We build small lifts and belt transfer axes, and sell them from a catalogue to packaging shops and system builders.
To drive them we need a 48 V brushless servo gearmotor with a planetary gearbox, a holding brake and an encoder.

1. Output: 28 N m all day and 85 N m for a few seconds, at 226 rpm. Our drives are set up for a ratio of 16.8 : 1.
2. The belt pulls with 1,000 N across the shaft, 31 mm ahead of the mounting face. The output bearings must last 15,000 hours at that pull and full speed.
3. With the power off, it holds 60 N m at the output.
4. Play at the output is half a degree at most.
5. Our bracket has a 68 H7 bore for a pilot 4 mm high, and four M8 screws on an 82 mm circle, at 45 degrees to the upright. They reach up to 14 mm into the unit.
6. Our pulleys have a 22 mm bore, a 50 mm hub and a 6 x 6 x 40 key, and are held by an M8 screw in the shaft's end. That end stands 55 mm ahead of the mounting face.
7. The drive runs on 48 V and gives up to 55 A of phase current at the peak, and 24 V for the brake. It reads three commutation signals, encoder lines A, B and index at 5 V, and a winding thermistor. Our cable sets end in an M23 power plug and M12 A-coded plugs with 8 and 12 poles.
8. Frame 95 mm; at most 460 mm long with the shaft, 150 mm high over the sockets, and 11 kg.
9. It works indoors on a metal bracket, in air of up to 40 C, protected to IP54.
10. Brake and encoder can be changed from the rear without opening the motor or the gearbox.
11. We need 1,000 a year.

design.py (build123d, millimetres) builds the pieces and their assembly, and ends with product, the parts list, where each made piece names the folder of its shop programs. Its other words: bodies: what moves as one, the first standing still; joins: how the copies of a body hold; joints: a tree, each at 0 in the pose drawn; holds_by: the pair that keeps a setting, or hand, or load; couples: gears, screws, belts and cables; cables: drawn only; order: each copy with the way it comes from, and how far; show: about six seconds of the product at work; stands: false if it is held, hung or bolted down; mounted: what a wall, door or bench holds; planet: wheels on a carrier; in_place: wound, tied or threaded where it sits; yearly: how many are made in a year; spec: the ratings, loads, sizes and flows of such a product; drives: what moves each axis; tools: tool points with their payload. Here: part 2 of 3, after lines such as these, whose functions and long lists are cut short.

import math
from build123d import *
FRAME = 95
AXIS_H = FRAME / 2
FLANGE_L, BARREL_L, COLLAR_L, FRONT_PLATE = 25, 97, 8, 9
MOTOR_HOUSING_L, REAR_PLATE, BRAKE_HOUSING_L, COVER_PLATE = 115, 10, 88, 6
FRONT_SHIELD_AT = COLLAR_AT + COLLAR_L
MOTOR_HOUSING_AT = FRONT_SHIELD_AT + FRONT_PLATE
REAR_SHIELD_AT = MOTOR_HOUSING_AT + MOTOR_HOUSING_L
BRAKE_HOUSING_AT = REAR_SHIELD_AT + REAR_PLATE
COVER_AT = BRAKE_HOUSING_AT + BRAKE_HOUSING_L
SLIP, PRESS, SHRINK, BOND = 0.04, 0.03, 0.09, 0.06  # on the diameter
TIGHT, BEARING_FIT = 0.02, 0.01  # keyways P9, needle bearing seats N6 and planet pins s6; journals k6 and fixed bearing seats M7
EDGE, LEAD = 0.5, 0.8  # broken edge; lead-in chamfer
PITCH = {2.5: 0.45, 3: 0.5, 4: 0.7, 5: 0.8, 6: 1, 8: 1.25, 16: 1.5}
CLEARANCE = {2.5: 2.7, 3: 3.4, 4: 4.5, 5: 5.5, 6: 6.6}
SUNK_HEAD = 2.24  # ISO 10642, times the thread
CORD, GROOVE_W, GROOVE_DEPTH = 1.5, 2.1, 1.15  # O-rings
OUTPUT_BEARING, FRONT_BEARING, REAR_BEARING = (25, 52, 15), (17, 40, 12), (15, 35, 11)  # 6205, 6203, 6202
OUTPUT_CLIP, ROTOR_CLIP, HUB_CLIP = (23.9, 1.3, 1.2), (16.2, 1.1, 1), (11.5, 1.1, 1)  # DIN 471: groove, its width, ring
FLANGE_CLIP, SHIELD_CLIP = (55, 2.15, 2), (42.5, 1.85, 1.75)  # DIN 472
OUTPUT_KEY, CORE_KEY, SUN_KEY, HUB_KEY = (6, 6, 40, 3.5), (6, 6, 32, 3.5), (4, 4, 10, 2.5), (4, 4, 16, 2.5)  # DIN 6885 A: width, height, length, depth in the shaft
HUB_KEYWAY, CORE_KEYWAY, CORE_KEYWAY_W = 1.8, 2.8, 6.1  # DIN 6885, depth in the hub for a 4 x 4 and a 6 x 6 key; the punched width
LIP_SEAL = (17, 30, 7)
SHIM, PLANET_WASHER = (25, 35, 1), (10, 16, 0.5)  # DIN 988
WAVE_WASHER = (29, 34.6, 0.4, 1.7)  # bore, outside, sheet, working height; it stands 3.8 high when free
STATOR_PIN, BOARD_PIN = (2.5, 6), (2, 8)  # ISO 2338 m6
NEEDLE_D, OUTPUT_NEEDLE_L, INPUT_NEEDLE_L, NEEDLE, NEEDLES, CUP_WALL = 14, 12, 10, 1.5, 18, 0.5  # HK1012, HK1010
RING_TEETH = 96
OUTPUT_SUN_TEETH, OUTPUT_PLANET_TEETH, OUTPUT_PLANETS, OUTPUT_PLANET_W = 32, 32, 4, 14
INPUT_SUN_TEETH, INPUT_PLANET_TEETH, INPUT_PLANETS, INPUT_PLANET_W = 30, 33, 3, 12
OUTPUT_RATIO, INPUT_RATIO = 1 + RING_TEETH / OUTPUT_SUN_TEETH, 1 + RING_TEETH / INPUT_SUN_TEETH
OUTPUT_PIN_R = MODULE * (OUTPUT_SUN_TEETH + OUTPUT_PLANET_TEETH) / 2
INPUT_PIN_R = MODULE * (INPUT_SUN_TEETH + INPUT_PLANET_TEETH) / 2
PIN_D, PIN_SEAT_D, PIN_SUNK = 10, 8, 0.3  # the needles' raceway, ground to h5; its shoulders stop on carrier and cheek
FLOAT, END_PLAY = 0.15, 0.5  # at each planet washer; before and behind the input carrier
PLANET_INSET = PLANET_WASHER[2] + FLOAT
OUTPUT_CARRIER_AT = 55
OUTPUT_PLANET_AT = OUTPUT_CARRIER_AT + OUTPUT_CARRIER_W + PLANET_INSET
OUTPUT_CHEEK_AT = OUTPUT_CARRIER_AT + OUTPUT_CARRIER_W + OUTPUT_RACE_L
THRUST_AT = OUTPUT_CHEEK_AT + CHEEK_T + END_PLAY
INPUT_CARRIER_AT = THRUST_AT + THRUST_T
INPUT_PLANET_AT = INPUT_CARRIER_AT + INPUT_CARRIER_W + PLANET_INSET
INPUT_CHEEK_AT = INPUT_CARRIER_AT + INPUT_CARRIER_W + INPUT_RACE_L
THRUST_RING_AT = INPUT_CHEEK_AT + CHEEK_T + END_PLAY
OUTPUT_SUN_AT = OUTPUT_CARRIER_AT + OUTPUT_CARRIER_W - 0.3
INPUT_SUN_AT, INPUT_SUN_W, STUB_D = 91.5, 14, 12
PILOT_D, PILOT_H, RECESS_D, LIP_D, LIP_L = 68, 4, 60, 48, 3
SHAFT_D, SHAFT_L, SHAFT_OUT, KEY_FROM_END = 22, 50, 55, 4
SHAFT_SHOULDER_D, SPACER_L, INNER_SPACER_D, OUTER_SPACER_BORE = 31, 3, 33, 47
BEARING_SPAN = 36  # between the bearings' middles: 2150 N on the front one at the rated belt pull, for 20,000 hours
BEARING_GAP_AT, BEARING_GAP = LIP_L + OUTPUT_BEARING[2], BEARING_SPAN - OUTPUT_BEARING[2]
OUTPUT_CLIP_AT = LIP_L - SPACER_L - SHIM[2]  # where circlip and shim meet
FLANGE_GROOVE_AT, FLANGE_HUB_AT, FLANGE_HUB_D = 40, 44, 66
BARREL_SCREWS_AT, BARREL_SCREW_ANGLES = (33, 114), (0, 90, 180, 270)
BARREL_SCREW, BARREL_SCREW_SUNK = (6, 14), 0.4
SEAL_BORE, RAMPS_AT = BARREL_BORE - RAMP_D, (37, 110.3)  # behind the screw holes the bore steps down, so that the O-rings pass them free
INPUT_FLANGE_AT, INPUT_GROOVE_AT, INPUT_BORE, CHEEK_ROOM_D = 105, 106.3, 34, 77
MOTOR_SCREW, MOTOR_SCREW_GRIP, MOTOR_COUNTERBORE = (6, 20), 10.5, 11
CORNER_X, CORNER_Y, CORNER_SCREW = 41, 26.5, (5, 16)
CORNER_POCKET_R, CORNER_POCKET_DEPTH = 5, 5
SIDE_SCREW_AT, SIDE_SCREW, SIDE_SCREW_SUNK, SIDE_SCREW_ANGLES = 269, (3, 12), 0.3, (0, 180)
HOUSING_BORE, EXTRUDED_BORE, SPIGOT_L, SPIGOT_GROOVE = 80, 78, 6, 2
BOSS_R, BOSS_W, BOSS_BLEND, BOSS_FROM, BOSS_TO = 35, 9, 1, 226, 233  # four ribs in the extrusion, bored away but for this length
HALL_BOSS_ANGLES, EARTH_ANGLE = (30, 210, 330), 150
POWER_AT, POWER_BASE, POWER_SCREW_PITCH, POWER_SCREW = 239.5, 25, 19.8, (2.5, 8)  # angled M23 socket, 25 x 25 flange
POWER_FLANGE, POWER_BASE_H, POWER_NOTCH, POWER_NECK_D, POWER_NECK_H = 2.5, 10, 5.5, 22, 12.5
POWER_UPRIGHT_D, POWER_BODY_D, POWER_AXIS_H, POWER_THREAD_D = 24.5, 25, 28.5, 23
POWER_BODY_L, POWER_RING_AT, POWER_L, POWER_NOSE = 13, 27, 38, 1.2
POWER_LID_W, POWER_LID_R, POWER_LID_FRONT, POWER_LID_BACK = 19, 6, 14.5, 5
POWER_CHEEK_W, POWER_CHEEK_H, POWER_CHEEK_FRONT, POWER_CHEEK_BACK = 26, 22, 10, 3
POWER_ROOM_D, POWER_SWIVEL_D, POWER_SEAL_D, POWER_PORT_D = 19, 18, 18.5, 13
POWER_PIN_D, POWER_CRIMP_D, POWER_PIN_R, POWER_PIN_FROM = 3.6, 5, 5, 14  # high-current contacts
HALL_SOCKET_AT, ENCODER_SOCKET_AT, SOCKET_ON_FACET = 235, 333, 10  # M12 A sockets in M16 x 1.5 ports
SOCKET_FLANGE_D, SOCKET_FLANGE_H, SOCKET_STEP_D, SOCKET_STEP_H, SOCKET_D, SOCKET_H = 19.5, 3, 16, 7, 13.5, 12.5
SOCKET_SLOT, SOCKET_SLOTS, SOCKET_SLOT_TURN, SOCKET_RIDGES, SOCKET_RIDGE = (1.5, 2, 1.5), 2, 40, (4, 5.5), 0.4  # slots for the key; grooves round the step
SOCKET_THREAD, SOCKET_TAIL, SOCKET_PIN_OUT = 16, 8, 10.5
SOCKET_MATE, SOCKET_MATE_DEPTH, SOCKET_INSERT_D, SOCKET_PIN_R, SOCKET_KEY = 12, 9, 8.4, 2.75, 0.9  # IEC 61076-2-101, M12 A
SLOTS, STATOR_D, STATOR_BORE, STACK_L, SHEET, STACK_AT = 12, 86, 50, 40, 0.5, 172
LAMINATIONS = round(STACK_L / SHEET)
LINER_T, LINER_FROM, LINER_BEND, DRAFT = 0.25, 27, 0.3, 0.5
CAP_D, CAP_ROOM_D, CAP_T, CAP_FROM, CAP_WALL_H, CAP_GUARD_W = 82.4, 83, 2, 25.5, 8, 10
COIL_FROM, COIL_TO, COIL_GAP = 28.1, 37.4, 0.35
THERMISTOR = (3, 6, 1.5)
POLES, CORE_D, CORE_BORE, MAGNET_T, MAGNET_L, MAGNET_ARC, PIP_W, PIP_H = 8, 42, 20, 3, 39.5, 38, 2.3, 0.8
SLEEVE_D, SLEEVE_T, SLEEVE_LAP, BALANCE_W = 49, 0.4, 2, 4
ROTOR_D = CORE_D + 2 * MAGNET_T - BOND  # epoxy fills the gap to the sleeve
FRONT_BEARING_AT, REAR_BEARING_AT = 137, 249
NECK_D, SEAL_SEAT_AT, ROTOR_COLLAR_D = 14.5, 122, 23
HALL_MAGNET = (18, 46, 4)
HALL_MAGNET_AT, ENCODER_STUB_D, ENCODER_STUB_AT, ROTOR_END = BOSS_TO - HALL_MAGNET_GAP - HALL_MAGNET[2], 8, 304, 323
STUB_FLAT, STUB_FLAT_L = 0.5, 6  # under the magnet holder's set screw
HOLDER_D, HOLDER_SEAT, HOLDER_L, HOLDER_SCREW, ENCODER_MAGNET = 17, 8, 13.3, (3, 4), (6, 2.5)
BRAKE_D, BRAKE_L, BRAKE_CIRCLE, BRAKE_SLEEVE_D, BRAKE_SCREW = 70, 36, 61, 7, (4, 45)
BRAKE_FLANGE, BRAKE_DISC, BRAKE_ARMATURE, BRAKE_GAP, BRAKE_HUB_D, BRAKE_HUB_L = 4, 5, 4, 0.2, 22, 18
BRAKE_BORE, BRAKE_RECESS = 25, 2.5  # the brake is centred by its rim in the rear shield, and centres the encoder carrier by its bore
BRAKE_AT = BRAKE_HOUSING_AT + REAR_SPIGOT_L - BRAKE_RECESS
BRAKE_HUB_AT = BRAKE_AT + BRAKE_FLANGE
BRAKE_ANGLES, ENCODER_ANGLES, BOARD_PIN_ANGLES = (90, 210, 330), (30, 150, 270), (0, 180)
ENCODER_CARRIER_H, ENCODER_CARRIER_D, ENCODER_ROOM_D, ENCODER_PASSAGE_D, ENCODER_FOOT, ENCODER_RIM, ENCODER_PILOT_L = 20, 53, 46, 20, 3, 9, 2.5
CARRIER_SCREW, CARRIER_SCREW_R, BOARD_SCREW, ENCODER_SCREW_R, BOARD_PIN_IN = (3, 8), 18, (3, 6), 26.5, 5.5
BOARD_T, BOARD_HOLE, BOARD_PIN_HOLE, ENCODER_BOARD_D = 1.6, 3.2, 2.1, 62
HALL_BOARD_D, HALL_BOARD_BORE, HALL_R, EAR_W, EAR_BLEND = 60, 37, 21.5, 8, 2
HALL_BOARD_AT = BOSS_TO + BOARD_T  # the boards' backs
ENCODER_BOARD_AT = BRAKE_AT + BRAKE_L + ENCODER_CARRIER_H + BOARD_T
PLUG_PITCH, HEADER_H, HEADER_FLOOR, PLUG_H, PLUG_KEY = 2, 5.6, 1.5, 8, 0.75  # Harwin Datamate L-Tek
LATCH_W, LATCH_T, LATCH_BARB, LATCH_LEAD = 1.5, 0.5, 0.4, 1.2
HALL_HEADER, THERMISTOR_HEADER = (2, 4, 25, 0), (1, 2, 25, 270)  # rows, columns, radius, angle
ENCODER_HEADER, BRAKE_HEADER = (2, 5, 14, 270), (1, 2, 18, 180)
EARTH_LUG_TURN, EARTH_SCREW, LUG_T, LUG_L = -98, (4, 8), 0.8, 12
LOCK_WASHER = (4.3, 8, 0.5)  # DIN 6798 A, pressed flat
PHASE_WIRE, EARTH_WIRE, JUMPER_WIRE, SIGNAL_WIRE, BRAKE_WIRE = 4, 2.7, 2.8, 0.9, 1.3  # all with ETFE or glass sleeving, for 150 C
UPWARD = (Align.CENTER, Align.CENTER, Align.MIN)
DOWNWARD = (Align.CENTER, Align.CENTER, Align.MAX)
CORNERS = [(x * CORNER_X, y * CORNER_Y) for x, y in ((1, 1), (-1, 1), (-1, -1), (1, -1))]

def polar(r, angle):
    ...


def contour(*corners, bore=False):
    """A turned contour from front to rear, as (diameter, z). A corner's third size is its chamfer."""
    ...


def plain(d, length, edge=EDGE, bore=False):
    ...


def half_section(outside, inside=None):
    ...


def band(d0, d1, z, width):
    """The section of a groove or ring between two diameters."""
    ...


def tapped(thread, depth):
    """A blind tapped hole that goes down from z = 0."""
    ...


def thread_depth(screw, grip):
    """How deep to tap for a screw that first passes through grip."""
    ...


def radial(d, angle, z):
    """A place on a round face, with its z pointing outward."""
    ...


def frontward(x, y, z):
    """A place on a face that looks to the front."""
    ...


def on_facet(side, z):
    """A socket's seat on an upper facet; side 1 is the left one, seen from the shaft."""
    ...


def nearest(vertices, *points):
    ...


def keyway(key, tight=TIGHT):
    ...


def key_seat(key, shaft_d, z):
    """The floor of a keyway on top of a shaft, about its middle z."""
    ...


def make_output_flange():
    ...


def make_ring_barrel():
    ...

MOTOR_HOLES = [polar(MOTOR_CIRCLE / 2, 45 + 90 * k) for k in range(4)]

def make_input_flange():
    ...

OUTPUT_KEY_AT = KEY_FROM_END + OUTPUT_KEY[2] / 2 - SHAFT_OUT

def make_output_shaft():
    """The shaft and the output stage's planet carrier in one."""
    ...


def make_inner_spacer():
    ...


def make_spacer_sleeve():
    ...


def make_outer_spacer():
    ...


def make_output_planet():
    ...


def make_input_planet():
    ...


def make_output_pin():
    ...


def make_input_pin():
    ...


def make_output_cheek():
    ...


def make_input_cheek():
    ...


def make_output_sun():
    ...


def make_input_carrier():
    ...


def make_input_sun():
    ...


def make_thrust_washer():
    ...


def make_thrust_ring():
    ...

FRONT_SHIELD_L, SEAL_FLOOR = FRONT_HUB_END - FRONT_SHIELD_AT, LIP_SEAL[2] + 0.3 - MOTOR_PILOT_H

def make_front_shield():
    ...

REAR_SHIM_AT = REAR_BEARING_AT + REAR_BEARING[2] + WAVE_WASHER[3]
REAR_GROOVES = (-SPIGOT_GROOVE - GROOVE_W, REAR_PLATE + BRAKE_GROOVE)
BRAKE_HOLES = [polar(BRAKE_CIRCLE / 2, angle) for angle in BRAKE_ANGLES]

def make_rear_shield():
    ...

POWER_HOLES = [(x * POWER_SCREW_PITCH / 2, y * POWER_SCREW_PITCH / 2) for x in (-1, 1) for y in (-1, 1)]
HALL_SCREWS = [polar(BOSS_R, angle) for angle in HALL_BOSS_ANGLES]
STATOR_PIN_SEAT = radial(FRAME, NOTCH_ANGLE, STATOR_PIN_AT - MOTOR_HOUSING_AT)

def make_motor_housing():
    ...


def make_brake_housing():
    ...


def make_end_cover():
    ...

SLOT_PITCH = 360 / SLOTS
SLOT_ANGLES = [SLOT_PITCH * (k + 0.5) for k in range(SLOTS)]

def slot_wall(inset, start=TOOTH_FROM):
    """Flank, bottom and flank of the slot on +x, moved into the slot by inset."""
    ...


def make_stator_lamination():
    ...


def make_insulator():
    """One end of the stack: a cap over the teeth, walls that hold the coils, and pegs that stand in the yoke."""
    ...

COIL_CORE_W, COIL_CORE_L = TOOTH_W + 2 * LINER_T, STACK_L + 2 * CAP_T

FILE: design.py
def make_slot_liner():
    """Folded film that lies on the flanks and bottom of the slot on +x, and runs through both insulators."""
    outside, inside = slot_wall(0, LINER_FROM), slot_wall(LINER_T, LINER_FROM)
    with BuildPart() as liner:
        with BuildSketch() as section:
            Polygon(*outside, *inside[::-1], align=None)
            fillet(nearest(section.vertices(), *inside[1:-1]), LINER_BEND)
            fillet(nearest(section.vertices(), *outside[1:-1]), LINER_BEND + LINER_T)
        extrude(amount=COIL_CORE_L)
    return liner.part


def coil_build(r):
    """How thick the winding lies on the tooth at radius r."""
    return r * math.tan(math.radians(SLOT_PITCH / 2)) - COIL_GAP - COIL_CORE_W / 2


def make_coil():
    # Nine turns of five strands, which fill 41 % of the slots; drawn as the body that they fill
    with BuildPart() as coil:
        for r in (COIL_FROM, COIL_TO):
            with BuildSketch(Plane.YZ.offset(r)):
                RectangleRounded(COIL_CORE_W + 2 * coil_build(r), COIL_CORE_L + 2 * coil_build(r), coil_build(r) + 1)
        loft(ruled=True)
        Box(2 * STATOR_D, COIL_CORE_W, COIL_CORE_L, mode=Mode.SUBTRACT)
    return coil.part


def make_thermistor():
    with BuildPart() as bead:
        Box(*THERMISTOR, align=UPWARD)
        fillet(bead.edges().filter_by(Axis.Z), THERMISTOR[0] / 3)
    return bead.part


# ======== Rotor

def rotor_z(station):
    return station - INPUT_SUN_AT


CORE_SEAT_AT, STACK_MIDDLE = STACK_AT - BALANCE_W, STACK_AT + STACK_L / 2
FRONT_JOURNAL_D, REAR_JOURNAL_D = FRONT_BEARING[0] + BEARING_FIT, REAR_BEARING[0] + BEARING_FIT
HUB_CLIP_AT = BRAKE_HUB_AT + BRAKE_HUB_L
SUN_KEY_AT, HUB_KEY_AT = INPUT_SUN_AT + INPUT_SUN_W / 2, BRAKE_HUB_AT + BRAKE_HUB_L / 2
STUB_FLAT_AT, STUB_FLAT_R = ROTOR_END - HOLDER_SEAT / 2, ENCODER_STUB_D / 2 - STUB_FLAT
ROTOR_KEYS = {"sun": (SUN_KEY, STUB_D, SUN_KEY_AT), "core": (CORE_KEY, CORE_BORE, STACK_MIDDLE), "hub": (HUB_KEY, STUB_D, HUB_KEY_AT)}
ROTOR_SHAFT_OUTSIDE = contour(*[(d, rotor_z(at), *edge) for d, at, *edge in (
    (STUB_D + PRESS, INPUT_SUN_AT, EDGE), (STUB_D + PRESS, INPUT_SUN_AT + INPUT_SUN_W),
    (NECK_D, INPUT_SUN_AT + INPUT_SUN_W), (NECK_D, SEAL_SEAT_AT - 3),
    (FRONT_JOURNAL_D, SEAL_SEAT_AT), (FRONT_JOURNAL_D, FRONT_BEARING_AT + FRONT_BEARING[2]),
    (ROTOR_COLLAR_D, FRONT_BEARING_AT + FRONT_BEARING[2], 0.3), (ROTOR_COLLAR_D, CORE_SEAT_AT),
    (CORE_BORE + PRESS, CORE_SEAT_AT), (CORE_BORE + PRESS, HALL_MAGNET_AT, 0.3),
    (HALL_MAGNET[0] - BOND, HALL_MAGNET_AT), (HALL_MAGNET[0] - BOND, REAR_BEARING_AT, 0.3),
    (REAR_JOURNAL_D, REAR_BEARING_AT), (REAR_JOURNAL_D, REAR_BEARING_AT + REAR_BEARING[2] + 0.5),
    (NECK_D, REAR_BEARING_AT + REAR_BEARING[2] + 1.5), (NECK_D, BRAKE_HUB_AT),
    (STUB_D - SLIP / 2, BRAKE_HUB_AT), (STUB_D - SLIP / 2, ENCODER_STUB_AT, EDGE),
    (ENCODER_STUB_D - SLIP, ENCODER_STUB_AT), (ENCODER_STUB_D - SLIP, ROTOR_END, EDGE))])


def make_rotor_shaft():
    with BuildPart() as shaft:
        revolve(half_section(ROTOR_SHAFT_OUTSIDE))
        revolve(band(ROTOR_CLIP[0], ROTOR_COLLAR_D, rotor_z(FRONT_BEARING_AT) - ROTOR_CLIP[1], ROTOR_CLIP[1]), mode=Mode.SUBTRACT)
        revolve(band(HUB_CLIP[0], ROTOR_COLLAR_D, rotor_z(HUB_CLIP_AT), HUB_CLIP[1]), mode=Mode.SUBTRACT)
        for key, seat_d, at in ROTOR_KEYS.values():
            extrude(key_seat(key, seat_d, rotor_z(at)) * keyway(key), key[1], mode=Mode.SUBTRACT)
        with Locations((0, STUB_FLAT_R, rotor_z(STUB_FLAT_AT))):
            Box(ENCODER_STUB_D, ENCODER_STUB_D, STUB_FLAT_L, align=(Align.CENTER, Align.MIN, Align.CENTER), mode=Mode.SUBTRACT)
    return shaft.part


def rotor_outline():
    """The core's rim, with a pip between each two magnets."""
    with BuildSketch() as outline:
        Circle(CORE_D / 2)
        with PolarLocations(CORE_D / 2, POLES, 180 / POLES):
            RectangleRounded(2 * PIP_H, PIP_W, SHEET / 2)
    return outline.sketch


def core_keyway():
    with BuildSketch() as notch:
        with Locations((0, CORE_BORE / 2)):
            RectangleRounded(CORE_KEYWAY_W, 2 * CORE_KEYWAY, SHEET / 2)
    return notch.sketch


def make_rotor_lamination():
    with BuildPart() as lamination:
        with BuildSketch():
            add(rotor_outline())
            Circle(CORE_BORE / 2, mode=Mode.SUBTRACT)
            add(core_keyway(), mode=Mode.SUBTRACT)
        extrude(amount=SHEET)
    return lamination.part


def make_magnet():
    with BuildPart() as magnet:
        revolve(band(CORE_D + BOND, ROTOR_D, 0, MAGNET_L).rotate(Axis.Z, -MAGNET_ARC / 2), revolution_arc=MAGNET_ARC)
    return magnet.part


BALANCE_OUTSIDE, BALANCE_INSIDE = plain(ROTOR_D, BALANCE_W), plain(CORE_BORE, BALANCE_W, 0.3, bore=True)
SLEEVE_L = STACK_L + 2 * SLEEVE_LAP


def make_balance_ring():
    with BuildPart() as ring:
        revolve(half_section(BALANCE_OUTSIDE, BALANCE_INSIDE))
    return ring.part


def make_magnet_sleeve():
    with BuildPart() as sleeve:
        revolve(band(SLEEVE_D - 2 * SLEEVE_T, SLEEVE_D, 0, SLEEVE_L))
    return sleeve.part


HOLDER_AT = ROTOR_END - HOLDER_SEAT
MAGNET_SEAT_D, HOLDER_VENT_D = ENCODER_MAGNET[0] + 0.05, 4
HOLDER_OUTSIDE = plain(HOLDER_D, HOLDER_L)
HOLDER_INSIDE = contour((ENCODER_STUB_D, 0, 0.3), (ENCODER_STUB_D, HOLDER_SEAT), (HOLDER_VENT_D, HOLDER_SEAT), (HOLDER_VENT_D, HOLDER_L), bore=True)


def make_magnet_holder():
    with BuildPart() as holder:
        revolve(half_section(HOLDER_OUTSIDE, HOLDER_INSIDE))
        with Locations((0, 0, HOLDER_L)):
            Hole(MAGNET_SEAT_D / 2, ENCODER_MAGNET[1])
        with Locations(radial(HOLDER_D, 90, HOLDER_SEAT / 2)):
            Hole(HOLDER_SCREW[0] / 2, HOLDER_D / 2)
    return holder.part


# ======== Encoder carrier and boards; a board's sensor side is +z

CARRIER_HOLES = [polar(CARRIER_SCREW_R, angle) for angle in ENCODER_ANGLES]
ENCODER_SCREWS, BOARD_PINS = [polar(ENCODER_SCREW_R, angle) for angle in ENCODER_ANGLES], [polar(ENCODER_SCREW_R, angle) for angle in BOARD_PIN_ANGLES]
BOARD_THREAD_DEPTH, CARRIER_THREAD_DEPTH = thread_depth(BOARD_SCREW, BOARD_T), thread_depth(CARRIER_SCREW, ENCODER_FOOT)
BOARD_PIN_DEPTH = BOARD_PIN_IN + 1
ENCODER_CARRIER_OUTSIDE = contour((BRAKE_BORE - SLIP, -ENCODER_PILOT_L, EDGE), (BRAKE_BORE - SLIP, 0), (ENCODER_CARRIER_D, 0, EDGE), (ENCODER_CARRIER_D, ENCODER_CARRIER_H - ENCODER_RIM),
                                  (ENCODER_BOARD_D, ENCODER_CARRIER_H - ENCODER_RIM, EDGE), (ENCODER_BOARD_D, ENCODER_CARRIER_H, EDGE))
ENCODER_CARRIER_INSIDE = contour((ENCODER_PASSAGE_D, -ENCODER_PILOT_L, 0.3), (ENCODER_PASSAGE_D, ENCODER_FOOT), (ENCODER_ROOM_D, ENCODER_FOOT), (ENCODER_ROOM_D, ENCODER_CARRIER_H, EDGE), bore=True)


def make_encoder_carrier():
    """Its pilot stands in the brake's bore, and two pins in its rim put the sensor on the axis."""
    with BuildPart() as carrier:
        revolve(half_section(ENCODER_CARRIER_OUTSIDE, ENCODER_CARRIER_INSIDE))
        with Locations(*[(x, y, ENCODER_FOOT) for x, y in CARRIER_HOLES]):
            Hole(CLEARANCE[CARRIER_SCREW[0]] / 2, ENCODER_FOOT)
        with Locations(*[(x, y, ENCODER_CARRIER_H) for x, y in ENCODER_SCREWS]):
            add(tapped(BOARD_SCREW[0], BOARD_THREAD_DEPTH), mode=Mode.SUBTRACT)
        with Locations(*[(x, y, ENCODER_CARRIER_H) for x, y in BOARD_PINS]):
            Hole(BOARD_PIN[0] / 2, BOARD_PIN_DEPTH)
    return carrier.part


HALL_EARS = [180 - angle for angle in HALL_BOSS_ANGLES]  # the boards face the front, which mirrors their angles


def hall_board_outline():
    with BuildSketch() as outline:
        Circle(HALL_BOARD_D / 2)
        for angle in HALL_EARS:
            with Locations(polar(BOSS_R - EAR_W / 2, angle)):
                SlotCenterToCenter(EAR_W, EAR_W, angle)
        fillet(outline.vertices().filter_by(lambda corner: abs(math.hypot(corner.X, corner.Y) - HALL_BOARD_D / 2) < 0.01 and abs(corner.Y) > 1), EAR_BLEND)
        Circle(HALL_BOARD_BORE / 2, mode=Mode.SUBTRACT)
    return outline.sketch


def make_hall_board():
    with BuildPart() as board:
        extrude(hall_board_outline(), BOARD_T, (0, 0, 1))
        with Locations(*[polar(BOSS_R, angle) for angle in HALL_EARS]):
            Hole(BOARD_HOLE / 2)
    return board.part


def make_encoder_board():
    with BuildPart() as board:
        Cylinder(ENCODER_BOARD_D / 2, BOARD_T, align=UPWARD)
        with Locations(*ENCODER_SCREWS):
            Hole(BOARD_HOLE / 2)
        with Locations(*BOARD_PINS):
            Hole(BOARD_PIN_HOLE / 2)
    return board.part


# ======== Bought parts

CAP_HEADS = {2.5: (4.5, 2), 3: (5.5, 2.5), 4: (7, 3), 6: (10, 5)}  # ISO 4762: head, key
SUNK_KEYS = {3: 2, 5: 3, 6: 4}  # ISO 10642
BUTTON_HEAD = (9.5, 2.75, 3)  # ISO 7380 M5: head, its height, key


def shank(d, length):
    return contour((d, -length, 0.6 * PITCH[d]), (d, 0))


def hex_socket(key, z):
    with BuildSketch(Plane.XY.offset(z)) as socket:
        RegularPolygon(key / 2, 6, major_radius=False)
    return socket.sketch


def make_cap_screw(d, length):
    head, key = CAP_HEADS[d]
    with BuildPart() as screw:
        revolve(half_section(shank(d, length) + contour((head, 0), (head, d, d / 12))))
        extrude(hex_socket(key, d), -0.55 * d, mode=Mode.SUBTRACT)
    return screw.part


def make_countersunk_screw(d, length):
    with BuildPart() as screw:
        revolve(half_section(shank(d, length)[:-1] + [(d, (1 - SUNK_HEAD) * d / 2), (SUNK_HEAD * d, 0)]))
        extrude(hex_socket(SUNK_KEYS[d], 0), -0.44 * d, mode=Mode.SUBTRACT)
    return screw.part


def make_button_screw(d, length):
    head, height, key = BUTTON_HEAD
    with BuildPart() as screw:
        with BuildSketch(Plane.XZ):
            with BuildLine():
                Polyline((0.2 * head, height), (0, height), (0, -length), *[(dia / 2, z) for dia, z in shank(d, length)], (head / 2, 0), (head / 2, 0.15 * height))
                RadiusArc((head / 2, 0.15 * height), (0.2 * head, height), -0.6 * head)
            make_face()
        revolve()
        extrude(hex_socket(key, height), -0.7 * height, mode=Mode.SUBTRACT)
    return screw.part


def make_set_screw(d, length):
    with BuildPart() as screw:
        revolve(half_section(shank(d, length)))
        extrude(hex_socket(d / 2, 0), -0.4 * length, mode=Mode.SUBTRACT)
    return screw.part


def make_ring(bore, outside, width):
    with BuildPart() as ring:
        revolve(band(bore, outside, 0, width))
    return ring.part


def make_hall_magnet():
    bore, outside, width = HALL_MAGNET
    with BuildPart() as ring:
        revolve(half_section(plain(outside, width, 0.3), plain(bore, width, 0.4, bore=True)))
    return ring.part


def raceway(bore, outside, width, play):
    """The inner ring's rim with the groove for the balls."""
    rim = bore + 0.32 * (outside - bore) + play
    groove = rim - 0.08 * (outside - bore)
    return [(rim, 0.3 * width), (groove, 0.42 * width), (groove, 0.58 * width), (rim, 0.7 * width)]


def make_inner_ring(bore, outside, width):
    race = raceway(bore, outside, width, 0)
    with BuildPart() as ring:
        revolve(half_section([(race[0][0], 0), *race, (race[0][0], width)], plain(bore, width, 0.3, bore=True)))
    return ring.part


def make_outer_ring(bore, outside, width):
    # Type 2RS; the balls and both seals are drawn as one with this ring
    race, lip, sunk = raceway(bore, outside, width, 0.1), outside - 0.28 * (outside - bore), 0.3
    with BuildPart() as ring:
        revolve(half_section(plain(outside, width, 0.3), [(lip, 0), (lip, sunk), (race[0][0], sunk), *race, (race[0][0], width - sunk), (lip, width - sunk), (lip, width)]))
    return ring.part


def make_needle_cup(width):
    with BuildPart() as cup:
        Cylinder(NEEDLE_D / 2, width)
        fillet(cup.edges().filter_by(GeomType.CIRCLE), 0.8 * CUP_WALL)  # drawn and rolled over
        Cylinder(NEEDLE_D / 2 - CUP_WALL, width - 2 * CUP_WALL, mode=Mode.SUBTRACT)
        Cylinder(PIN_D / 2 + 0.2 * NEEDLE, width, mode=Mode.SUBTRACT)  # the lips keep the cage in
    return Pos(0, 0, width / 2) * cup.part


def make_needle_cage(width):
    middle, room = (PIN_D + NEEDLE) / 2, width - 2 * CUP_WALL
    with BuildPart() as cage:
        Cylinder(middle + 0.25 * NEEDLE, room - 0.2)
        Cylinder(middle - 0.2 * NEEDLE, room, mode=Mode.SUBTRACT)
        with PolarLocations(middle, NEEDLES):
            Cylinder(NEEDLE / 2 - 0.01, room - 0.4 * NEEDLE - 0.6)
    return Pos(0, 0, width / 2) * cage.part


def make_dowel(d, length):
    with BuildPart() as pin:
        revolve(half_section(plain(d, length, d / 10)))
    return pin.part


def make_key(key):
    with BuildPart() as bar:
        extrude(keyway(key, 0), key[1])
        chamfer(bar.edges().group_by(Axis.Z)[0] + bar.edges().group_by(Axis.Z)[-1], key[0] / 25)
    return bar.part


def make_shaft_circlip(clip, lug, back, hole):
    """DIN 471, sprung into its groove; the gap lies at -y."""
    inner, gap, wide = clip[0] / 2, hole, 2 * hole
    with BuildPart() as ring:
        with BuildSketch():
            with Locations((0, 0.2 * back)):
                Circle(inner + 0.8 * back)
            Rectangle(gap + 2 * wide, inner + lug, align=(Align.CENTER, Align.MAX))
            Circle(inner + lug, mode=Mode.INTERSECT)
            Circle(inner, mode=Mode.SUBTRACT)
            Rectangle(gap, 2 * (inner + lug), align=(Align.CENTER, Align.MAX), mode=Mode.SUBTRACT)
            with Locations(*[(side * (gap + wide) / 2, -math.sqrt((inner + lug / 2) ** 2 - (gap + wide) ** 2 / 4)) for side in (-1, 1)]):
                Circle(hole / 2, mode=Mode.SUBTRACT)
        extrude(amount=clip[2])
    return ring.part


def make_bore_circlip(clip, lug, back, hole):
    """DIN 472, sprung into its groove; the gap lies at -y."""
    outer, gap, wide = clip[0] / 2, 3 * hole, 2 * hole
    with BuildPart() as ring:
        with BuildSketch():
            Circle(outer)
            with Locations((0, -0.2 * back)):
                Circle(outer - 0.8 * back, mode=Mode.SUBTRACT)
            with Locations((0, lug - outer + 1)):
                Rectangle(gap + 2 * wide, lug, align=(Align.CENTER, Align.MAX))
            Circle(outer, mode=Mode.INTERSECT)
            Rectangle(gap, 2 * outer, align=(Align.CENTER, Align.MAX), mode=Mode.SUBTRACT)
            with Locations(*[(side * (gap + wide) / 2, lug - outer - hole / 2 - 0.2) for side in (-1, 1)]):
                Circle(hole / 2, mode=Mode.SUBTRACT)
        extrude(amount=clip[2])
    return ring.part


def make_o_ring(sealed_d):
    with BuildPart() as ring:
        Torus((sealed_d - CORD) / 2, CORD / 2)
    return ring.part


def make_lip_seal():
    """The air side lies on z = 0."""
    d, outside, w = LIP_SEAL
    case = [(0.93, 0), (1, 0.1), (1, 0.9), (0.93, 1), (0.76, 1), (0.72, 0.95), (0.72, 0.28)]
    lip = [(0.3, 0.28), (0.25, 0.42), (0.3, 0.56), (0.3, 0.76), (0.36, 0.8), (0.36, 0.88), (0.3, 0.95), (0.23, 0.95), (0, 0.72), (0.205, 0.28), (0.22, 0)]
    with BuildPart() as seal:
        with BuildSketch(Plane.XZ):
            Polygon(*[(d / 2 + a * (outside - d) / 2, b * w) for a, b in case], *[(d / 2 + a * w, b * w) for a, b in lip], align=None)
            with Locations((d / 2 + 0.34 * w, 0.66 * w)):
                Circle(0.07 * w)  # garter spring
        revolve()
    return seal.part


def make_wave_washer():
    bore, outside, sheet, height = WAVE_WASHER
    wave = lambda d: Edge.make_spline([(*polar(d / 2, angle), (height - sheet) / 2 * (1 + polar(1, 3 * angle)[0])) for angle in range(0, 360, 10)], periodic=True)
    with BuildPart() as washer:
        extrude(Face.make_surface_from_curves(wave(bore), wave(outside)), sheet, (0, 0, 1))
    return washer.part


def make_encoder_magnet():
    with BuildPart() as magnet:
        revolve(half_section(plain(*ENCODER_MAGNET, 0.15)))
    return magnet.part


BRAKE_COIL_FROM = BRAKE_FLANGE + BRAKE_DISC + BRAKE_ARMATURE + BRAKE_GAP


def make_brake_body():
    # Magnet body on three sleeves above the counterplate; its coil and springs are not drawn
    with BuildPart() as body:
        revolve(half_section(contour((BRAKE_D, 0, EDGE), (BRAKE_D, BRAKE_FLANGE)), [(BRAKE_BORE, 0), (BRAKE_BORE, BRAKE_FLANGE)]))
        revolve(half_section(contour((BRAKE_D, BRAKE_COIL_FROM), (BRAKE_D, BRAKE_L, EDGE)), contour((BRAKE_BORE, BRAKE_COIL_FROM), (BRAKE_BORE, BRAKE_L, EDGE), bore=True)))
        with Locations(*BRAKE_HOLES):
            Cylinder(BRAKE_SLEEVE_D / 2, BRAKE_L, align=UPWARD)
            Hole(CLEARANCE[BRAKE_SCREW[0]] / 2)
        with Locations(*[(x, y, BRAKE_L) for x, y in CARRIER_HOLES]):
            add(tapped(CARRIER_SCREW[0], CARRIER_THREAD_DEPTH), mode=Mode.SUBTRACT)
    return body.part


def make_brake_armature():
    with BuildPart() as armature:
        revolve(band(BRAKE_BORE, BRAKE_D - 1, BRAKE_FLANGE + BRAKE_DISC, BRAKE_ARMATURE))
        with Locations(*BRAKE_HOLES):
            Hole(BRAKE_SLEEVE_D / 2 + 0.1)
    return armature.part


def make_brake_disc():
    # The lined disc slides on the splines of its hub; they are drawn as one
    with BuildPart() as disc:
        revolve(band(STUB_D, BRAKE_CIRCLE - BRAKE_SLEEVE_D - 2, BRAKE_FLANGE, BRAKE_DISC))
        revolve(band(STUB_D, BRAKE_HUB_D, BRAKE_FLANGE, BRAKE_HUB_L))
        with Locations(frontward(0, 0, BRAKE_FLANGE)):
            CounterSinkHole(STUB_D / 2, STUB_D / 2 + EDGE, BRAKE_HUB_L, 90)
        Box(HUB_KEY[0], STUB_D / 2 + HUB_KEYWAY, BRAKE_L, align=(Align.CENTER, Align.MIN, Align.MIN), mode=Mode.SUBTRACT)
    return disc.part


POWER_MOUTH = Plane((0, 0, POWER_AXIS_H), x_dir=(1, 0, 0), z_dir=(0, 1, 0))
POWER_PINS = [polar(POWER_PIN_R, angle) for angle in (0, 90, 180, 270)]


def make_power_base():
    with BuildPart() as base:
        with BuildSketch():
            RectangleRounded(POWER_BASE, POWER_BASE, 2)
        extrude(amount=POWER_BASE_H)
        with BuildSketch(Plane.XY.offset(POWER_FLANGE)):
            with GridLocations(POWER_BASE, POWER_BASE, 2, 2):
                RectangleRounded(2 * POWER_NOTCH, 2 * POWER_NOTCH, POWER_NOTCH / 2)
        extrude(amount=POWER_BASE_H, mode=Mode.SUBTRACT)
        with Locations((0, 0, POWER_BASE_H)):
            CounterBoreHole(POWER_PORT_D / 2, POWER_SWIVEL_D / 2, POWER_BASE_H - POWER_FLANGE)
        revolve(band(POWER_SEAL_D - CORD - GROOVE_W, POWER_SEAL_D - CORD + GROOVE_W, 0, GROOVE_DEPTH), mode=Mode.SUBTRACT)
        with Locations(*POWER_HOLES):
            Hole(CLEARANCE[POWER_SCREW[0]] / 2)
    return base.part


def make_power_elbow():
    """It swivels in the base; its mouth looks to +y, and a crowned lid closes the wiring room in front."""
    lid_h = POWER_AXIS_H - POWER_NECK_H + POWER_BODY_D / 2
    collar, groove = POWER_BODY_D - 1, POWER_THREAD_D - 2
    lid_middle = (0, (lid_h - POWER_BODY_D) / 2)
    with BuildPart() as lid:
        with BuildSketch(POWER_MOUTH.offset(-POWER_LID_FRONT)):
            with Locations(lid_middle):
                RectangleRounded(POWER_LID_W, lid_h + 0.4, POWER_LID_R)
        extrude(amount=POWER_LID_FRONT - POWER_LID_BACK)
        Cylinder(POWER_LID_FRONT - 0.1, FRAME, mode=Mode.INTERSECT)
        for y, width in ((POWER_CHEEK_FRONT, POWER_LID_W - 1), (POWER_LID_BACK + 1.5, POWER_CHEEK_W), (POWER_CHEEK_BACK, POWER_CHEEK_W)):
            with BuildSketch(POWER_MOUTH.offset(-y)):
                with Locations(lid_middle):
                    RectangleRounded(width, POWER_CHEEK_H, POWER_LID_R)
        loft(ruled=True)
    with BuildPart() as elbow:
        revolve(half_section(contour((POWER_SWIVEL_D, POWER_FLANGE, EDGE), (POWER_SWIVEL_D, POWER_BASE_H), (POWER_NECK_D, POWER_BASE_H), (POWER_NECK_D, POWER_NECK_H),
                                     (POWER_UPRIGHT_D, POWER_NECK_H, EDGE), (POWER_UPRIGHT_D, POWER_AXIS_H))))
        barrel = contour((POWER_BODY_D, -POWER_LID_BACK - 1), (POWER_BODY_D, POWER_BODY_L), (collar, POWER_RING_AT - 1, EDGE), (groove, POWER_RING_AT - 1),
                         (groove, POWER_RING_AT + 1), (POWER_THREAD_D, POWER_RING_AT + 1), (POWER_THREAD_D, POWER_L, POWER_NOSE))
        revolve(POWER_MOUTH * half_section(barrel), Axis(POWER_MOUTH.origin, POWER_MOUTH.z_dir))
        add(lid.part)
        with Locations((0, 1 - POWER_BASE / 2, POWER_BASE_H)):
            Box(3, 3, POWER_NECK_H - POWER_BASE_H + 1, align=UPWARD)  # the lid's catch
        Cylinder(POWER_SWIVEL_D / 2 - 1.5, POWER_AXIS_H, align=UPWARD, mode=Mode.SUBTRACT)
        with Locations((0, 0, POWER_NECK_H + 2)):
            Cylinder(POWER_ROOM_D / 2 - 0.5, POWER_AXIS_H - POWER_NECK_H - 2, align=UPWARD, mode=Mode.SUBTRACT)
        with Locations(POWER_MOUTH.offset(-POWER_ROOM_D / 2)):
            Cylinder(POWER_ROOM_D / 2, FRAME, align=UPWARD, mode=Mode.SUBTRACT)
    return elbow.part


def make_power_insert():
    with BuildPart() as insert:
        revolve(half_section([(POWER_ROOM_D, POWER_PIN_FROM + 4), (POWER_ROOM_D, POWER_RING_AT + 1)]))
        with Locations(*POWER_PINS):
            Hole(POWER_CRIMP_D / 2)
    return insert.part


def make_power_pin():
    with BuildPart() as pin:
        revolve(half_section(contour((POWER_CRIMP_D, POWER_PIN_FROM), (POWER_CRIMP_D, POWER_RING_AT + 1), (POWER_PIN_D, POWER_RING_AT + 1), (POWER_PIN_D, POWER_L - 3, LEAD))))
    return pin.part


def make_signal_socket():
    """M12 A socket; the flange seats on z = 0."""
    outside = contour((SOCKET_THREAD, -SOCKET_TAIL, LEAD), (SOCKET_THREAD, 0), (SOCKET_FLANGE_D, 0), (SOCKET_FLANGE_D, SOCKET_FLANGE_H, EDGE), (SOCKET_STEP_D, SOCKET_FLANGE_H),
                      (SOCKET_STEP_D, SOCKET_STEP_H, EDGE), (SOCKET_D, SOCKET_STEP_H), (SOCKET_D, SOCKET_H, 0.3))
    with BuildPart() as shell:
        revolve(half_section(outside, [(SOCKET_INSERT_D, -SOCKET_TAIL), (SOCKET_INSERT_D, SOCKET_H - SOCKET_MATE_DEPTH), (SOCKET_MATE, SOCKET_H - SOCKET_MATE_DEPTH), (SOCKET_MATE, SOCKET_H)]))
        for z in SOCKET_RIDGES:
            revolve(band(SOCKET_STEP_D - 2 * SOCKET_RIDGE, SOCKET_FLANGE_D, z - SOCKET_RIDGE, 2 * SOCKET_RIDGE), mode=Mode.SUBTRACT)
        with Locations((0, 0, SOCKET_FLANGE_H)):
            with PolarLocations(SOCKET_FLANGE_D / 2, SOCKET_SLOTS, SOCKET_SLOT_TURN):
                Box(*SOCKET_SLOT, align=(Align.MAX, Align.CENTER, Align.MAX), mode=Mode.SUBTRACT)
    return shell.part


def socket_pins(count):
    inner = 1 if count == 8 else 3
    return [polar(SOCKET_PIN_R, 360 * k / (count - inner)) for k in range(count - inner)] + [polar(0.5 * (inner - 1), 120 * k) for k in range(inner)]


def make_signal_insert(count):
    """With its contacts, whose solder ends stand out behind."""
    with BuildPart() as insert:
        revolve(half_section(contour((SOCKET_INSERT_D, -SOCKET_TAIL), (SOCKET_INSERT_D, SOCKET_H - 1, 0.3))))
        with Locations(*[(x, y, -SOCKET_TAIL) for x, y in socket_pins(count)]):
            Cylinder(SIGNAL_WIRE / 2, SOCKET_PIN_OUT - SOCKET_TAIL, align=DOWNWARD)
        with Locations(*[(x, y, SOCKET_H - 1) for x, y in socket_pins(count)]):
            Hole(SIGNAL_WIRE / 2, SOCKET_STEP_H)
        with Locations((-SOCKET_INSERT_D / 2, 0, SOCKET_H)):
            Box(SOCKET_KEY, SOCKET_KEY, SOCKET_MATE_DEPTH, align=DOWNWARD, mode=Mode.SUBTRACT)  # the coding
    return insert.part


def plug_size(header):
    return PLUG_PITCH * header[0] + 1, PLUG_PITCH * header[1] + 1.5


def plug_outline(header):
    """Two cut corners let it in one way only."""
    with BuildSketch(Plane.XY.offset(HEADER_FLOOR)) as outline:
        Rectangle(*plug_size(header))
        chamfer(outline.vertices().group_by(Axis.X)[0], PLUG_KEY)
    return outline.sketch

def make_header(header):
    """A latch at each end hooks over the plug."""
    width, length = plug_size(header)
    end, top = length / 2, PLUG_H + LATCH_LEAD
    with BuildPart() as socket:
        Box(width + 1, length + 2.6, HEADER_H, align=UPWARD)
        extrude(plug_outline(header), HEADER_H, mode=Mode.SUBTRACT)
        with Locations((0, 0, HEADER_FLOOR)):
            Box(LATCH_W + 0.4, 2 * length, HEADER_H, align=UPWARD, mode=Mode.SUBTRACT)
        with BuildSketch(Plane.YZ):
            Polygon((end, 0), (end + LATCH_T, 0), (end + LATCH_T, top), (end, top), (end - LATCH_BARB, PLUG_H), (end, PLUG_H), align=None)
            mirror(about=Plane.YZ)
        extrude(amount=LATCH_W / 2, both=True)
    return socket.part


def make_plug(header):
    with BuildPart() as plug:
        extrude(plug_outline(header), PLUG_H - HEADER_FLOOR)
    return plug.part


def make_earth_lug():
    ring, barrel = 8.5, 4.3
    with BuildPart() as lug:
        with BuildSketch():
            Circle(ring / 2)
            Rectangle(LUG_L - 4, 0.8 * barrel, align=(Align.MIN, Align.CENTER))
            Circle(barrel / 2, mode=Mode.SUBTRACT)
        extrude(amount=LUG_T)
        with BuildSketch(Plane.YZ.offset(LUG_L)):
            with Locations((0, barrel / 2)):
                Circle(barrel / 2)
                Circle(EARTH_WIRE / 2, mode=Mode.SUBTRACT)
        extrude(amount=-5)
    return lug.part


# ======== Places in the product

AXIS = Location(Plane((0, 0, AXIS_H), x_dir=(-1, 0, 0), z_dir=(0, 1, 0)))
CARRIER_TURN = 180 / OUTPUT_SUN_TEETH  # a gap of the output sun faces each planet
ROTOR_TURN = CARRIER_TURN * INPUT_RATIO - 90  # the rotor's keys lie a quarter turn on, under a tooth of the input sun
OUTPUT_PLANET_ANGLES = [360 * k / OUTPUT_PLANETS for k in range(OUTPUT_PLANETS)]
INPUT_PLANET_ANGLES = [CARRIER_TURN + 360 * k / INPUT_PLANETS for k in range(INPUT_PLANETS)]
POWER_PLACE = Pos(0, POWER_AT, FRAME)
HALL_SOCKET_PLACE, ENCODER_SOCKET_PLACE = AXIS * on_facet(1, HALL_SOCKET_AT), AXIS * on_facet(-1, ENCODER_SOCKET_AT)
EARTH_PLACE = AXIS * Rot(0, 0, EARTH_ANGLE) * Pos(BOSS_R, 0, BOSS_TO) * Rot(0, 0, EARTH_LUG_TURN)
THERMISTOR_R, THERMISTOR_ANGLE = COIL_TO - 2, THERMISTOR_HEADER[3]


def at(station, turn=0):
    return AXIS * Pos(0, 0, station) * Rot(0, 0, turn)


def facing_front(station, x=0, y=0):
    return AXIS * frontward(x, y, station)


def on_rotor(station):
    return at(station, ROTOR_TURN)


def output_pin(angle, station):
    return at(station) * Pos(polar(OUTPUT_PIN_R, angle)) * Rot(0, 0, angle * (1 - RING_TEETH / OUTPUT_PLANET_TEETH))


def input_pin(angle, station):
    return at(station) * Pos(polar(INPUT_PIN_R, angle)) * Rot(0, 0, angle * (1 - RING_TEETH / INPUT_PLANET_TEETH))


def header_place(header, station):
    return at(station, header[3]) * Pos(header[2], 0)


def coil_end(r):
    """The station of the coils' rear ends at radius r."""
    return STACK_AT + STACK_L + CAP_T + coil_build(r)


THERMISTOR_PLACE = at(coil_end(THERMISTOR_R), THERMISTOR_ANGLE) * Pos(THERMISTOR_R, 0) * Rot(0, -SLOT_PITCH / 2, 0)

if __name__ == "__main__":
    bearing_stations = (LIP_L, LIP_L + BEARING_SPAN)
    output_inner, output_outer = make_inner_ring(*OUTPUT_BEARING), make_outer_ring(*OUTPUT_BEARING)
    planet_washer, shim = make_ring(*PLANET_WASHER), make_ring(*SHIM)
    output_planet, input_planet = make_output_planet(), make_input_planet()
    output_axle, input_axle = make_output_pin(), make_input_pin()
    output_cup, output_cage = make_needle_cup(OUTPUT_NEEDLE_L), make_needle_cage(OUTPUT_NEEDLE_L)
    input_cup, input_cage = make_needle_cup(INPUT_NEEDLE_L), make_needle_cage(INPUT_NEEDLE_L)
    output_needles = [output_pin(angle, OUTPUT_PLANET_AT + (OUTPUT_PLANET_W - OUTPUT_NEEDLE_L) / 2) for angle in OUTPUT_PLANET_ANGLES]
    input_needles = [input_pin(angle, INPUT_PLANET_AT + (INPUT_PLANET_W - INPUT_NEEDLE_L) / 2) for angle in INPUT_PLANET_ANGLES]
    stator_lamination, rotor_lamination = make_stator_lamination(), make_rotor_lamination()
    insulator, slot_liner, coil, magnet, balance_ring = make_insulator(), make_slot_liner(), make_coil(), make_magnet(), make_balance_ring()
    barrel_o_ring, housing_o_ring = make_o_ring(SEAL_BORE), make_o_ring(HOUSING_BORE)
    barrel_screw, motor_screw = make_countersunk_screw(*BARREL_SCREW), make_cap_screw(*MOTOR_SCREW)
    shield_screw, cover_screw, side_screw = make_button_screw(*CORNER_SCREW), make_countersunk_screw(*CORNER_SCREW), make_countersunk_screw(*SIDE_SCREW)
    brake_screw, board_screw, socket_screw = make_cap_screw(*BRAKE_SCREW), make_cap_screw(*BOARD_SCREW), make_cap_screw(*POWER_SCREW)
    carrier_screw, board_pin = make_cap_screw(*CARRIER_SCREW), make_dowel(*BOARD_PIN)
    signal_socket, power_pin = make_signal_socket(), make_power_pin()

    assembly = Compound(children=[
        at(0) * make_output_flange(),  # Output flange-1
        at(FLANGE_L) * make_ring_barrel(),  # Ring barrel-1
        at(INPUT_FLANGE_AT) * make_input_flange(),  # Input flange-1
        *[at(station + GROOVE_W / 2) * barrel_o_ring for station in (FLANGE_GROOVE_AT, INPUT_GROOVE_AT)],  # Barrel O-ring
        *[AXIS * radial(FRAME - 2 * BARREL_SCREW_SUNK, angle, station) * barrel_screw for station in BARREL_SCREWS_AT for angle in BARREL_SCREW_ANGLES],  # Barrel screw
        *[facing_front(FRONT_SHIELD_AT - MOTOR_SCREW_GRIP, x, y) * motor_screw for x, y in MOTOR_HOLES],  # Motor screw
        *[at(station) * output_outer for station in bearing_stations],  # Output bearing outer ring
        *[at(station) * output_inner for station in bearing_stations],  # Output bearing inner ring
        at(BEARING_GAP_AT + FLANGE_CLIP[2]) * make_outer_spacer(),  # Outer spacer-1
        at(LIP_L - SPACER_L) * make_inner_spacer(),  # Inner spacer-1
        at(BEARING_GAP_AT) * make_spacer_sleeve(),  # Spacer sleeve-1
        at(BEARING_GAP_AT) * make_bore_circlip(FLANGE_CLIP, 6.7, 4.7, 2.5),  # Flange circlip-1
        at(0) * make_output_shaft(),  # Output shaft-1
        at(OUTPUT_CLIP_AT) * shim,  # Shim-1
        at(OUTPUT_CLIP_AT - OUTPUT_CLIP[2], -90) * make_shaft_circlip(OUTPUT_CLIP, 4.4, 3, 2),  # Output circlip-1
        AXIS * key_seat(OUTPUT_KEY, SHAFT_D, OUTPUT_KEY_AT) * make_key(OUTPUT_KEY),  # Output key-1
        *[output_pin(angle, OUTPUT_CARRIER_AT + PIN_SUNK) * output_axle for angle in OUTPUT_PLANET_ANGLES],  # Output pin
        *[output_pin(angle, OUTPUT_PLANET_AT) * output_planet for angle in OUTPUT_PLANET_ANGLES],  # Output planet
        *[place * output_cup for place in output_needles],  # Output needle cup
        *[place * output_cage for place in output_needles],  # Output needle cage
        *[output_pin(angle, OUTPUT_PLANET_AT + z) * planet_washer for z in (-PLANET_INSET, OUTPUT_PLANET_W + FLOAT) for angle in OUTPUT_PLANET_ANGLES],  # Planet washer
        at(OUTPUT_CHEEK_AT) * make_output_cheek(),  # Output cheek-1
        at(OUTPUT_SUN_AT, CARRIER_TURN) * make_output_sun(),  # Output sun-1
        at(INPUT_CARRIER_AT, CARRIER_TURN) * make_input_carrier(),  # Input carrier-1
        at(THRUST_AT) * make_thrust_washer(),  # Thrust washer-1
        *[input_pin(angle, INPUT_CARRIER_AT + PIN_SUNK) * input_axle for angle in INPUT_PLANET_ANGLES],  # Input pin
        *[input_pin(angle, INPUT_PLANET_AT) * input_planet for angle in INPUT_PLANET_ANGLES],  # Input planet
        *[place * input_cup for place in input_needles],  # Input needle cup
        *[place * input_cage for place in input_needles],  # Input needle cage
        *[input_pin(angle, INPUT_PLANET_AT + z) * planet_washer for z in (-PLANET_INSET, INPUT_PLANET_W + FLOAT) for angle in INPUT_PLANET_ANGLES],  # Planet washer
        at(INPUT_CHEEK_AT, CARRIER_TURN) * make_input_cheek(),  # Input cheek-1
        at(THRUST_RING_AT) * make_thrust_ring(),  # Thrust ring-1
        at(INPUT_SUN_AT, ROTOR_TURN + 90) * make_input_sun(),  # Input sun-1
        on_rotor(0) * key_seat(SUN_KEY, STUB_D, SUN_KEY_AT) * make_key(SUN_KEY),  # Sun key-1

        at(FRONT_SHIELD_AT) * make_front_shield(),  # Front shield-1
        at(MOTOR_HOUSING_AT) * make_motor_housing(),  # Motor housing-1
        at(REAR_SHIELD_AT) * make_rear_shield(),  # Rear shield-1
        at(BRAKE_HOUSING_AT) * make_brake_housing(),  # Brake housing-1
        at(COVER_AT) * make_end_cover(),  # End cover-1
        at(MOTOR_HOUSING_AT + SPIGOT_GROOVE + GROOVE_W / 2) * make_o_ring(STATOR_D),  # Shield O-ring-1
        *[at(station + GROOVE_W / 2) * housing_o_ring for station in (*[REAR_SHIELD_AT + z for z in REAR_GROOVES], COVER_AT + REAR_GROOVES[0])],  # Housing O-ring
        at(FRONT_SHIELD_AT + GROOVE_DEPTH - CORD / 2) * housing_o_ring,  # Housing O-ring-4
        *[facing_front(FRONT_SHIELD_AT + CORNER_POCKET_DEPTH, x, y) * shield_screw for x, y in CORNERS],  # Shield screw
        *[at(BRAKE_HOUSING_AT - CORNER_POCKET_DEPTH) * Pos(x, y) * shield_screw for x, y in CORNERS],  # Shield screw
        *[AXIS * radial(FRAME - 2 * SIDE_SCREW_SUNK, angle, SIDE_SCREW_AT) * side_screw for angle in SIDE_SCREW_ANGLES],  # Side screw
        *[at(COVER_AT + COVER_PLATE) * Pos(x, y) * cover_screw for x, y in CORNERS],  # Cover screw

        *[at(STACK_AT + k * SHEET) * stator_lamination for k in range(LAMINATIONS)],  # Stator lamination
        at(MOTOR_HOUSING_AT) * STATOR_PIN_SEAT * Pos(0, 0, -STATOR_PIN[1]) * make_dowel(*STATOR_PIN),  # Stator pin-1
        facing_front(STACK_AT) * insulator,  # Insulator-1
        at(STACK_AT + STACK_L) * insulator,  # Insulator-2
        *[at(STACK_AT - CAP_T, angle) * slot_liner for angle in SLOT_ANGLES],  # Slot liner
        *[at(STACK_MIDDLE, k * SLOT_PITCH) * coil for k in range(SLOTS)],  # Coil
        THERMISTOR_PLACE * make_thermistor(),  # Thermistor-1

        on_rotor(INPUT_SUN_AT) * make_rotor_shaft(),  # Rotor shaft-1
        on_rotor(0) * key_seat(CORE_KEY, CORE_BORE, STACK_MIDDLE) * make_key(CORE_KEY),  # Core key-1
        *[on_rotor(STACK_AT + k * SHEET) * rotor_lamination for k in range(LAMINATIONS)],  # Rotor lamination
        *[at(STACK_MIDDLE - MAGNET_L / 2, ROTOR_TURN + 360 * k / POLES) * magnet for k in range(POLES)],  # Magnet
        *[on_rotor(station) * balance_ring for station in (CORE_SEAT_AT, STACK_AT + STACK_L)],  # Balance ring
        on_rotor(STACK_AT - SLEEVE_LAP) * make_magnet_sleeve(),  # Magnet sleeve-1
        on_rotor(HALL_MAGNET_AT) * make_hall_magnet(),  # Hall magnet-1
        facing_front(FRONT_SHIELD_AT + SEAL_FLOOR) * make_lip_seal(),  # Lip seal-1
        at(FRONT_BEARING_AT) * make_outer_ring(*FRONT_BEARING),  # Front bearing outer ring-1
        at(FRONT_BEARING_AT) * make_inner_ring(*FRONT_BEARING),  # Front bearing inner ring-1
        at(FRONT_BEARING_AT + FRONT_BEARING[2]) * make_bore_circlip(SHIELD_CLIP, 5.8, 3.9, 2.5),  # Shield circlip-1
        at(FRONT_BEARING_AT - ROTOR_CLIP[2]) * make_shaft_circlip(ROTOR_CLIP, 3.8, 2.3, 1.7),  # Rotor circlip-1
        at(REAR_BEARING_AT) * make_outer_ring(*REAR_BEARING),  # Rear bearing outer ring-1
        at(REAR_BEARING_AT) * make_inner_ring(*REAR_BEARING),  # Rear bearing inner ring-1
        at(REAR_BEARING_AT + REAR_BEARING[2]) * make_wave_washer(),  # Wave washer-1
        at(REAR_SHIM_AT) * shim,  # Shim-2

        at(BRAKE_AT) * make_brake_body(),  # Brake body-1
        at(BRAKE_AT) * make_brake_armature(),  # Brake armature-1
        on_rotor(BRAKE_AT) * make_brake_disc(),  # Brake disc-1
        on_rotor(0) * key_seat(HUB_KEY, STUB_D, HUB_KEY_AT) * make_key(HUB_KEY),  # Hub key-1
        at(HUB_CLIP_AT) * make_shaft_circlip(HUB_CLIP, 3.3, 1.8, 1.5),  # Hub circlip-1
        *[at(BRAKE_AT + BRAKE_L) * Pos(x, y) * brake_screw for x, y in BRAKE_HOLES],  # Brake screw
        on_rotor(HOLDER_AT) * make_magnet_holder(),  # Magnet holder-1
        on_rotor(0) * radial(2 * (STUB_FLAT_R + HOLDER_SCREW[1]), 90, STUB_FLAT_AT) * make_set_screw(*HOLDER_SCREW),  # Set screw-1
        on_rotor(HOLDER_AT + HOLDER_L - ENCODER_MAGNET[1]) * make_encoder_magnet(),  # Encoder magnet-1

        facing_front(HALL_BOARD_AT) * make_hall_board(),  # Hall board-1
        *[at(HALL_BOARD_AT) * Pos(x, y) * board_screw for x, y in HALL_SCREWS],  # Board screw
        at(BRAKE_AT + BRAKE_L) * make_encoder_carrier(),  # Encoder carrier-1
        *[at(BRAKE_AT + BRAKE_L + ENCODER_FOOT) * Pos(x, y) * carrier_screw for x, y in CARRIER_HOLES],  # Carrier screw
        *[at(ENCODER_BOARD_AT - BOARD_T - BOARD_PIN_IN) * Pos(x, y) * board_pin for x, y in BOARD_PINS],  # Board pin
        facing_front(ENCODER_BOARD_AT) * make_encoder_board(),  # Encoder board-1
        *[at(ENCODER_BOARD_AT) * Pos(x, y) * board_screw for x, y in ENCODER_SCREWS],  # Board screw
        header_place(HALL_HEADER, HALL_BOARD_AT) * make_header(HALL_HEADER),  # Hall header-1
        header_place(HALL_HEADER, HALL_BOARD_AT) * make_plug(HALL_HEADER),  # Hall plug-1
        header_place(THERMISTOR_HEADER, HALL_BOARD_AT) * make_header(THERMISTOR_HEADER),  # Thermistor header-1
        header_place(THERMISTOR_HEADER, HALL_BOARD_AT) * make_plug(THERMISTOR_HEADER),  # Thermistor plug-1
        header_place(ENCODER_HEADER, ENCODER_BOARD_AT) * make_header(ENCODER_HEADER),  # Encoder header-1
        header_place(ENCODER_HEADER, ENCODER_BOARD_AT) * make_plug(ENCODER_HEADER),  # Encoder plug-1
        header_place(BRAKE_HEADER, ENCODER_BOARD_AT) * make_header(BRAKE_HEADER),  # Brake header-1
        header_place(BRAKE_HEADER, ENCODER_BOARD_AT) * make_plug(BRAKE_HEADER),  # Brake plug-1
        EARTH_PLACE * make_earth_lug(),  # Earth lug-1
        EARTH_PLACE * Pos(0, 0, LUG_T) * make_ring(*LOCK_WASHER),  # Earth washer-1
        EARTH_PLACE * Pos(0, 0, LUG_T + LOCK_WASHER[2]) * make_cap_screw(*EARTH_SCREW),  # Earth screw-1

        POWER_PLACE * make_power_base(),  # Power base-1
        POWER_PLACE * make_power_elbow(),  # Power elbow-1
        POWER_PLACE * POWER_MOUTH.location * make_power_insert(),  # Power insert-1
        *[POWER_PLACE * POWER_MOUTH.location * Pos(x, y) * power_pin for x, y in POWER_PINS],  # Power pin
        POWER_PLACE * Pos(0, 0, CORD / 2) * make_o_ring(POWER_SEAL_D),  # Power seal-1
        POWER_PLACE * POWER_MOUTH.location * Pos(0, 0, POWER_RING_AT) * make_o_ring(POWER_THREAD_D + 1),  # Power ring-1
        *[POWER_PLACE * Pos(x, y, POWER_FLANGE) * socket_screw for x, y in POWER_HOLES],  # Socket screw
        HALL_SOCKET_PLACE * signal_socket,  # Hall socket-1
        HALL_SOCKET_PLACE * make_signal_insert(8),  # Hall insert-1
        ENCODER_SOCKET_PLACE * signal_socket,  # Encoder socket-1
        ENCODER_SOCKET_PLACE * make_signal_insert(12),  # Encoder insert-1
    ])


# ======== Wiring

def point(place, x=0, y=0, z=0):
    return list((place * Pos(x, y, z)).position)


def way(place, x, y, z):
    return list((Vector(point(place, x, y, z)) - place.position).normalized())


def via(place, spot, heading):
    return ["frame", point(place, *spot), way(place, *heading)]


def via_polar(r, angle, station, outward=0, around=0, rearward=0):
    return via(at(station, angle), (r, 0, 0), (outward, around, rearward))


def wire(d, colour, *through):
    return {"d": d, "finish": f"{colour} plastic", "through": list(through)}


FIRST_COILS = (120, 60, 90)
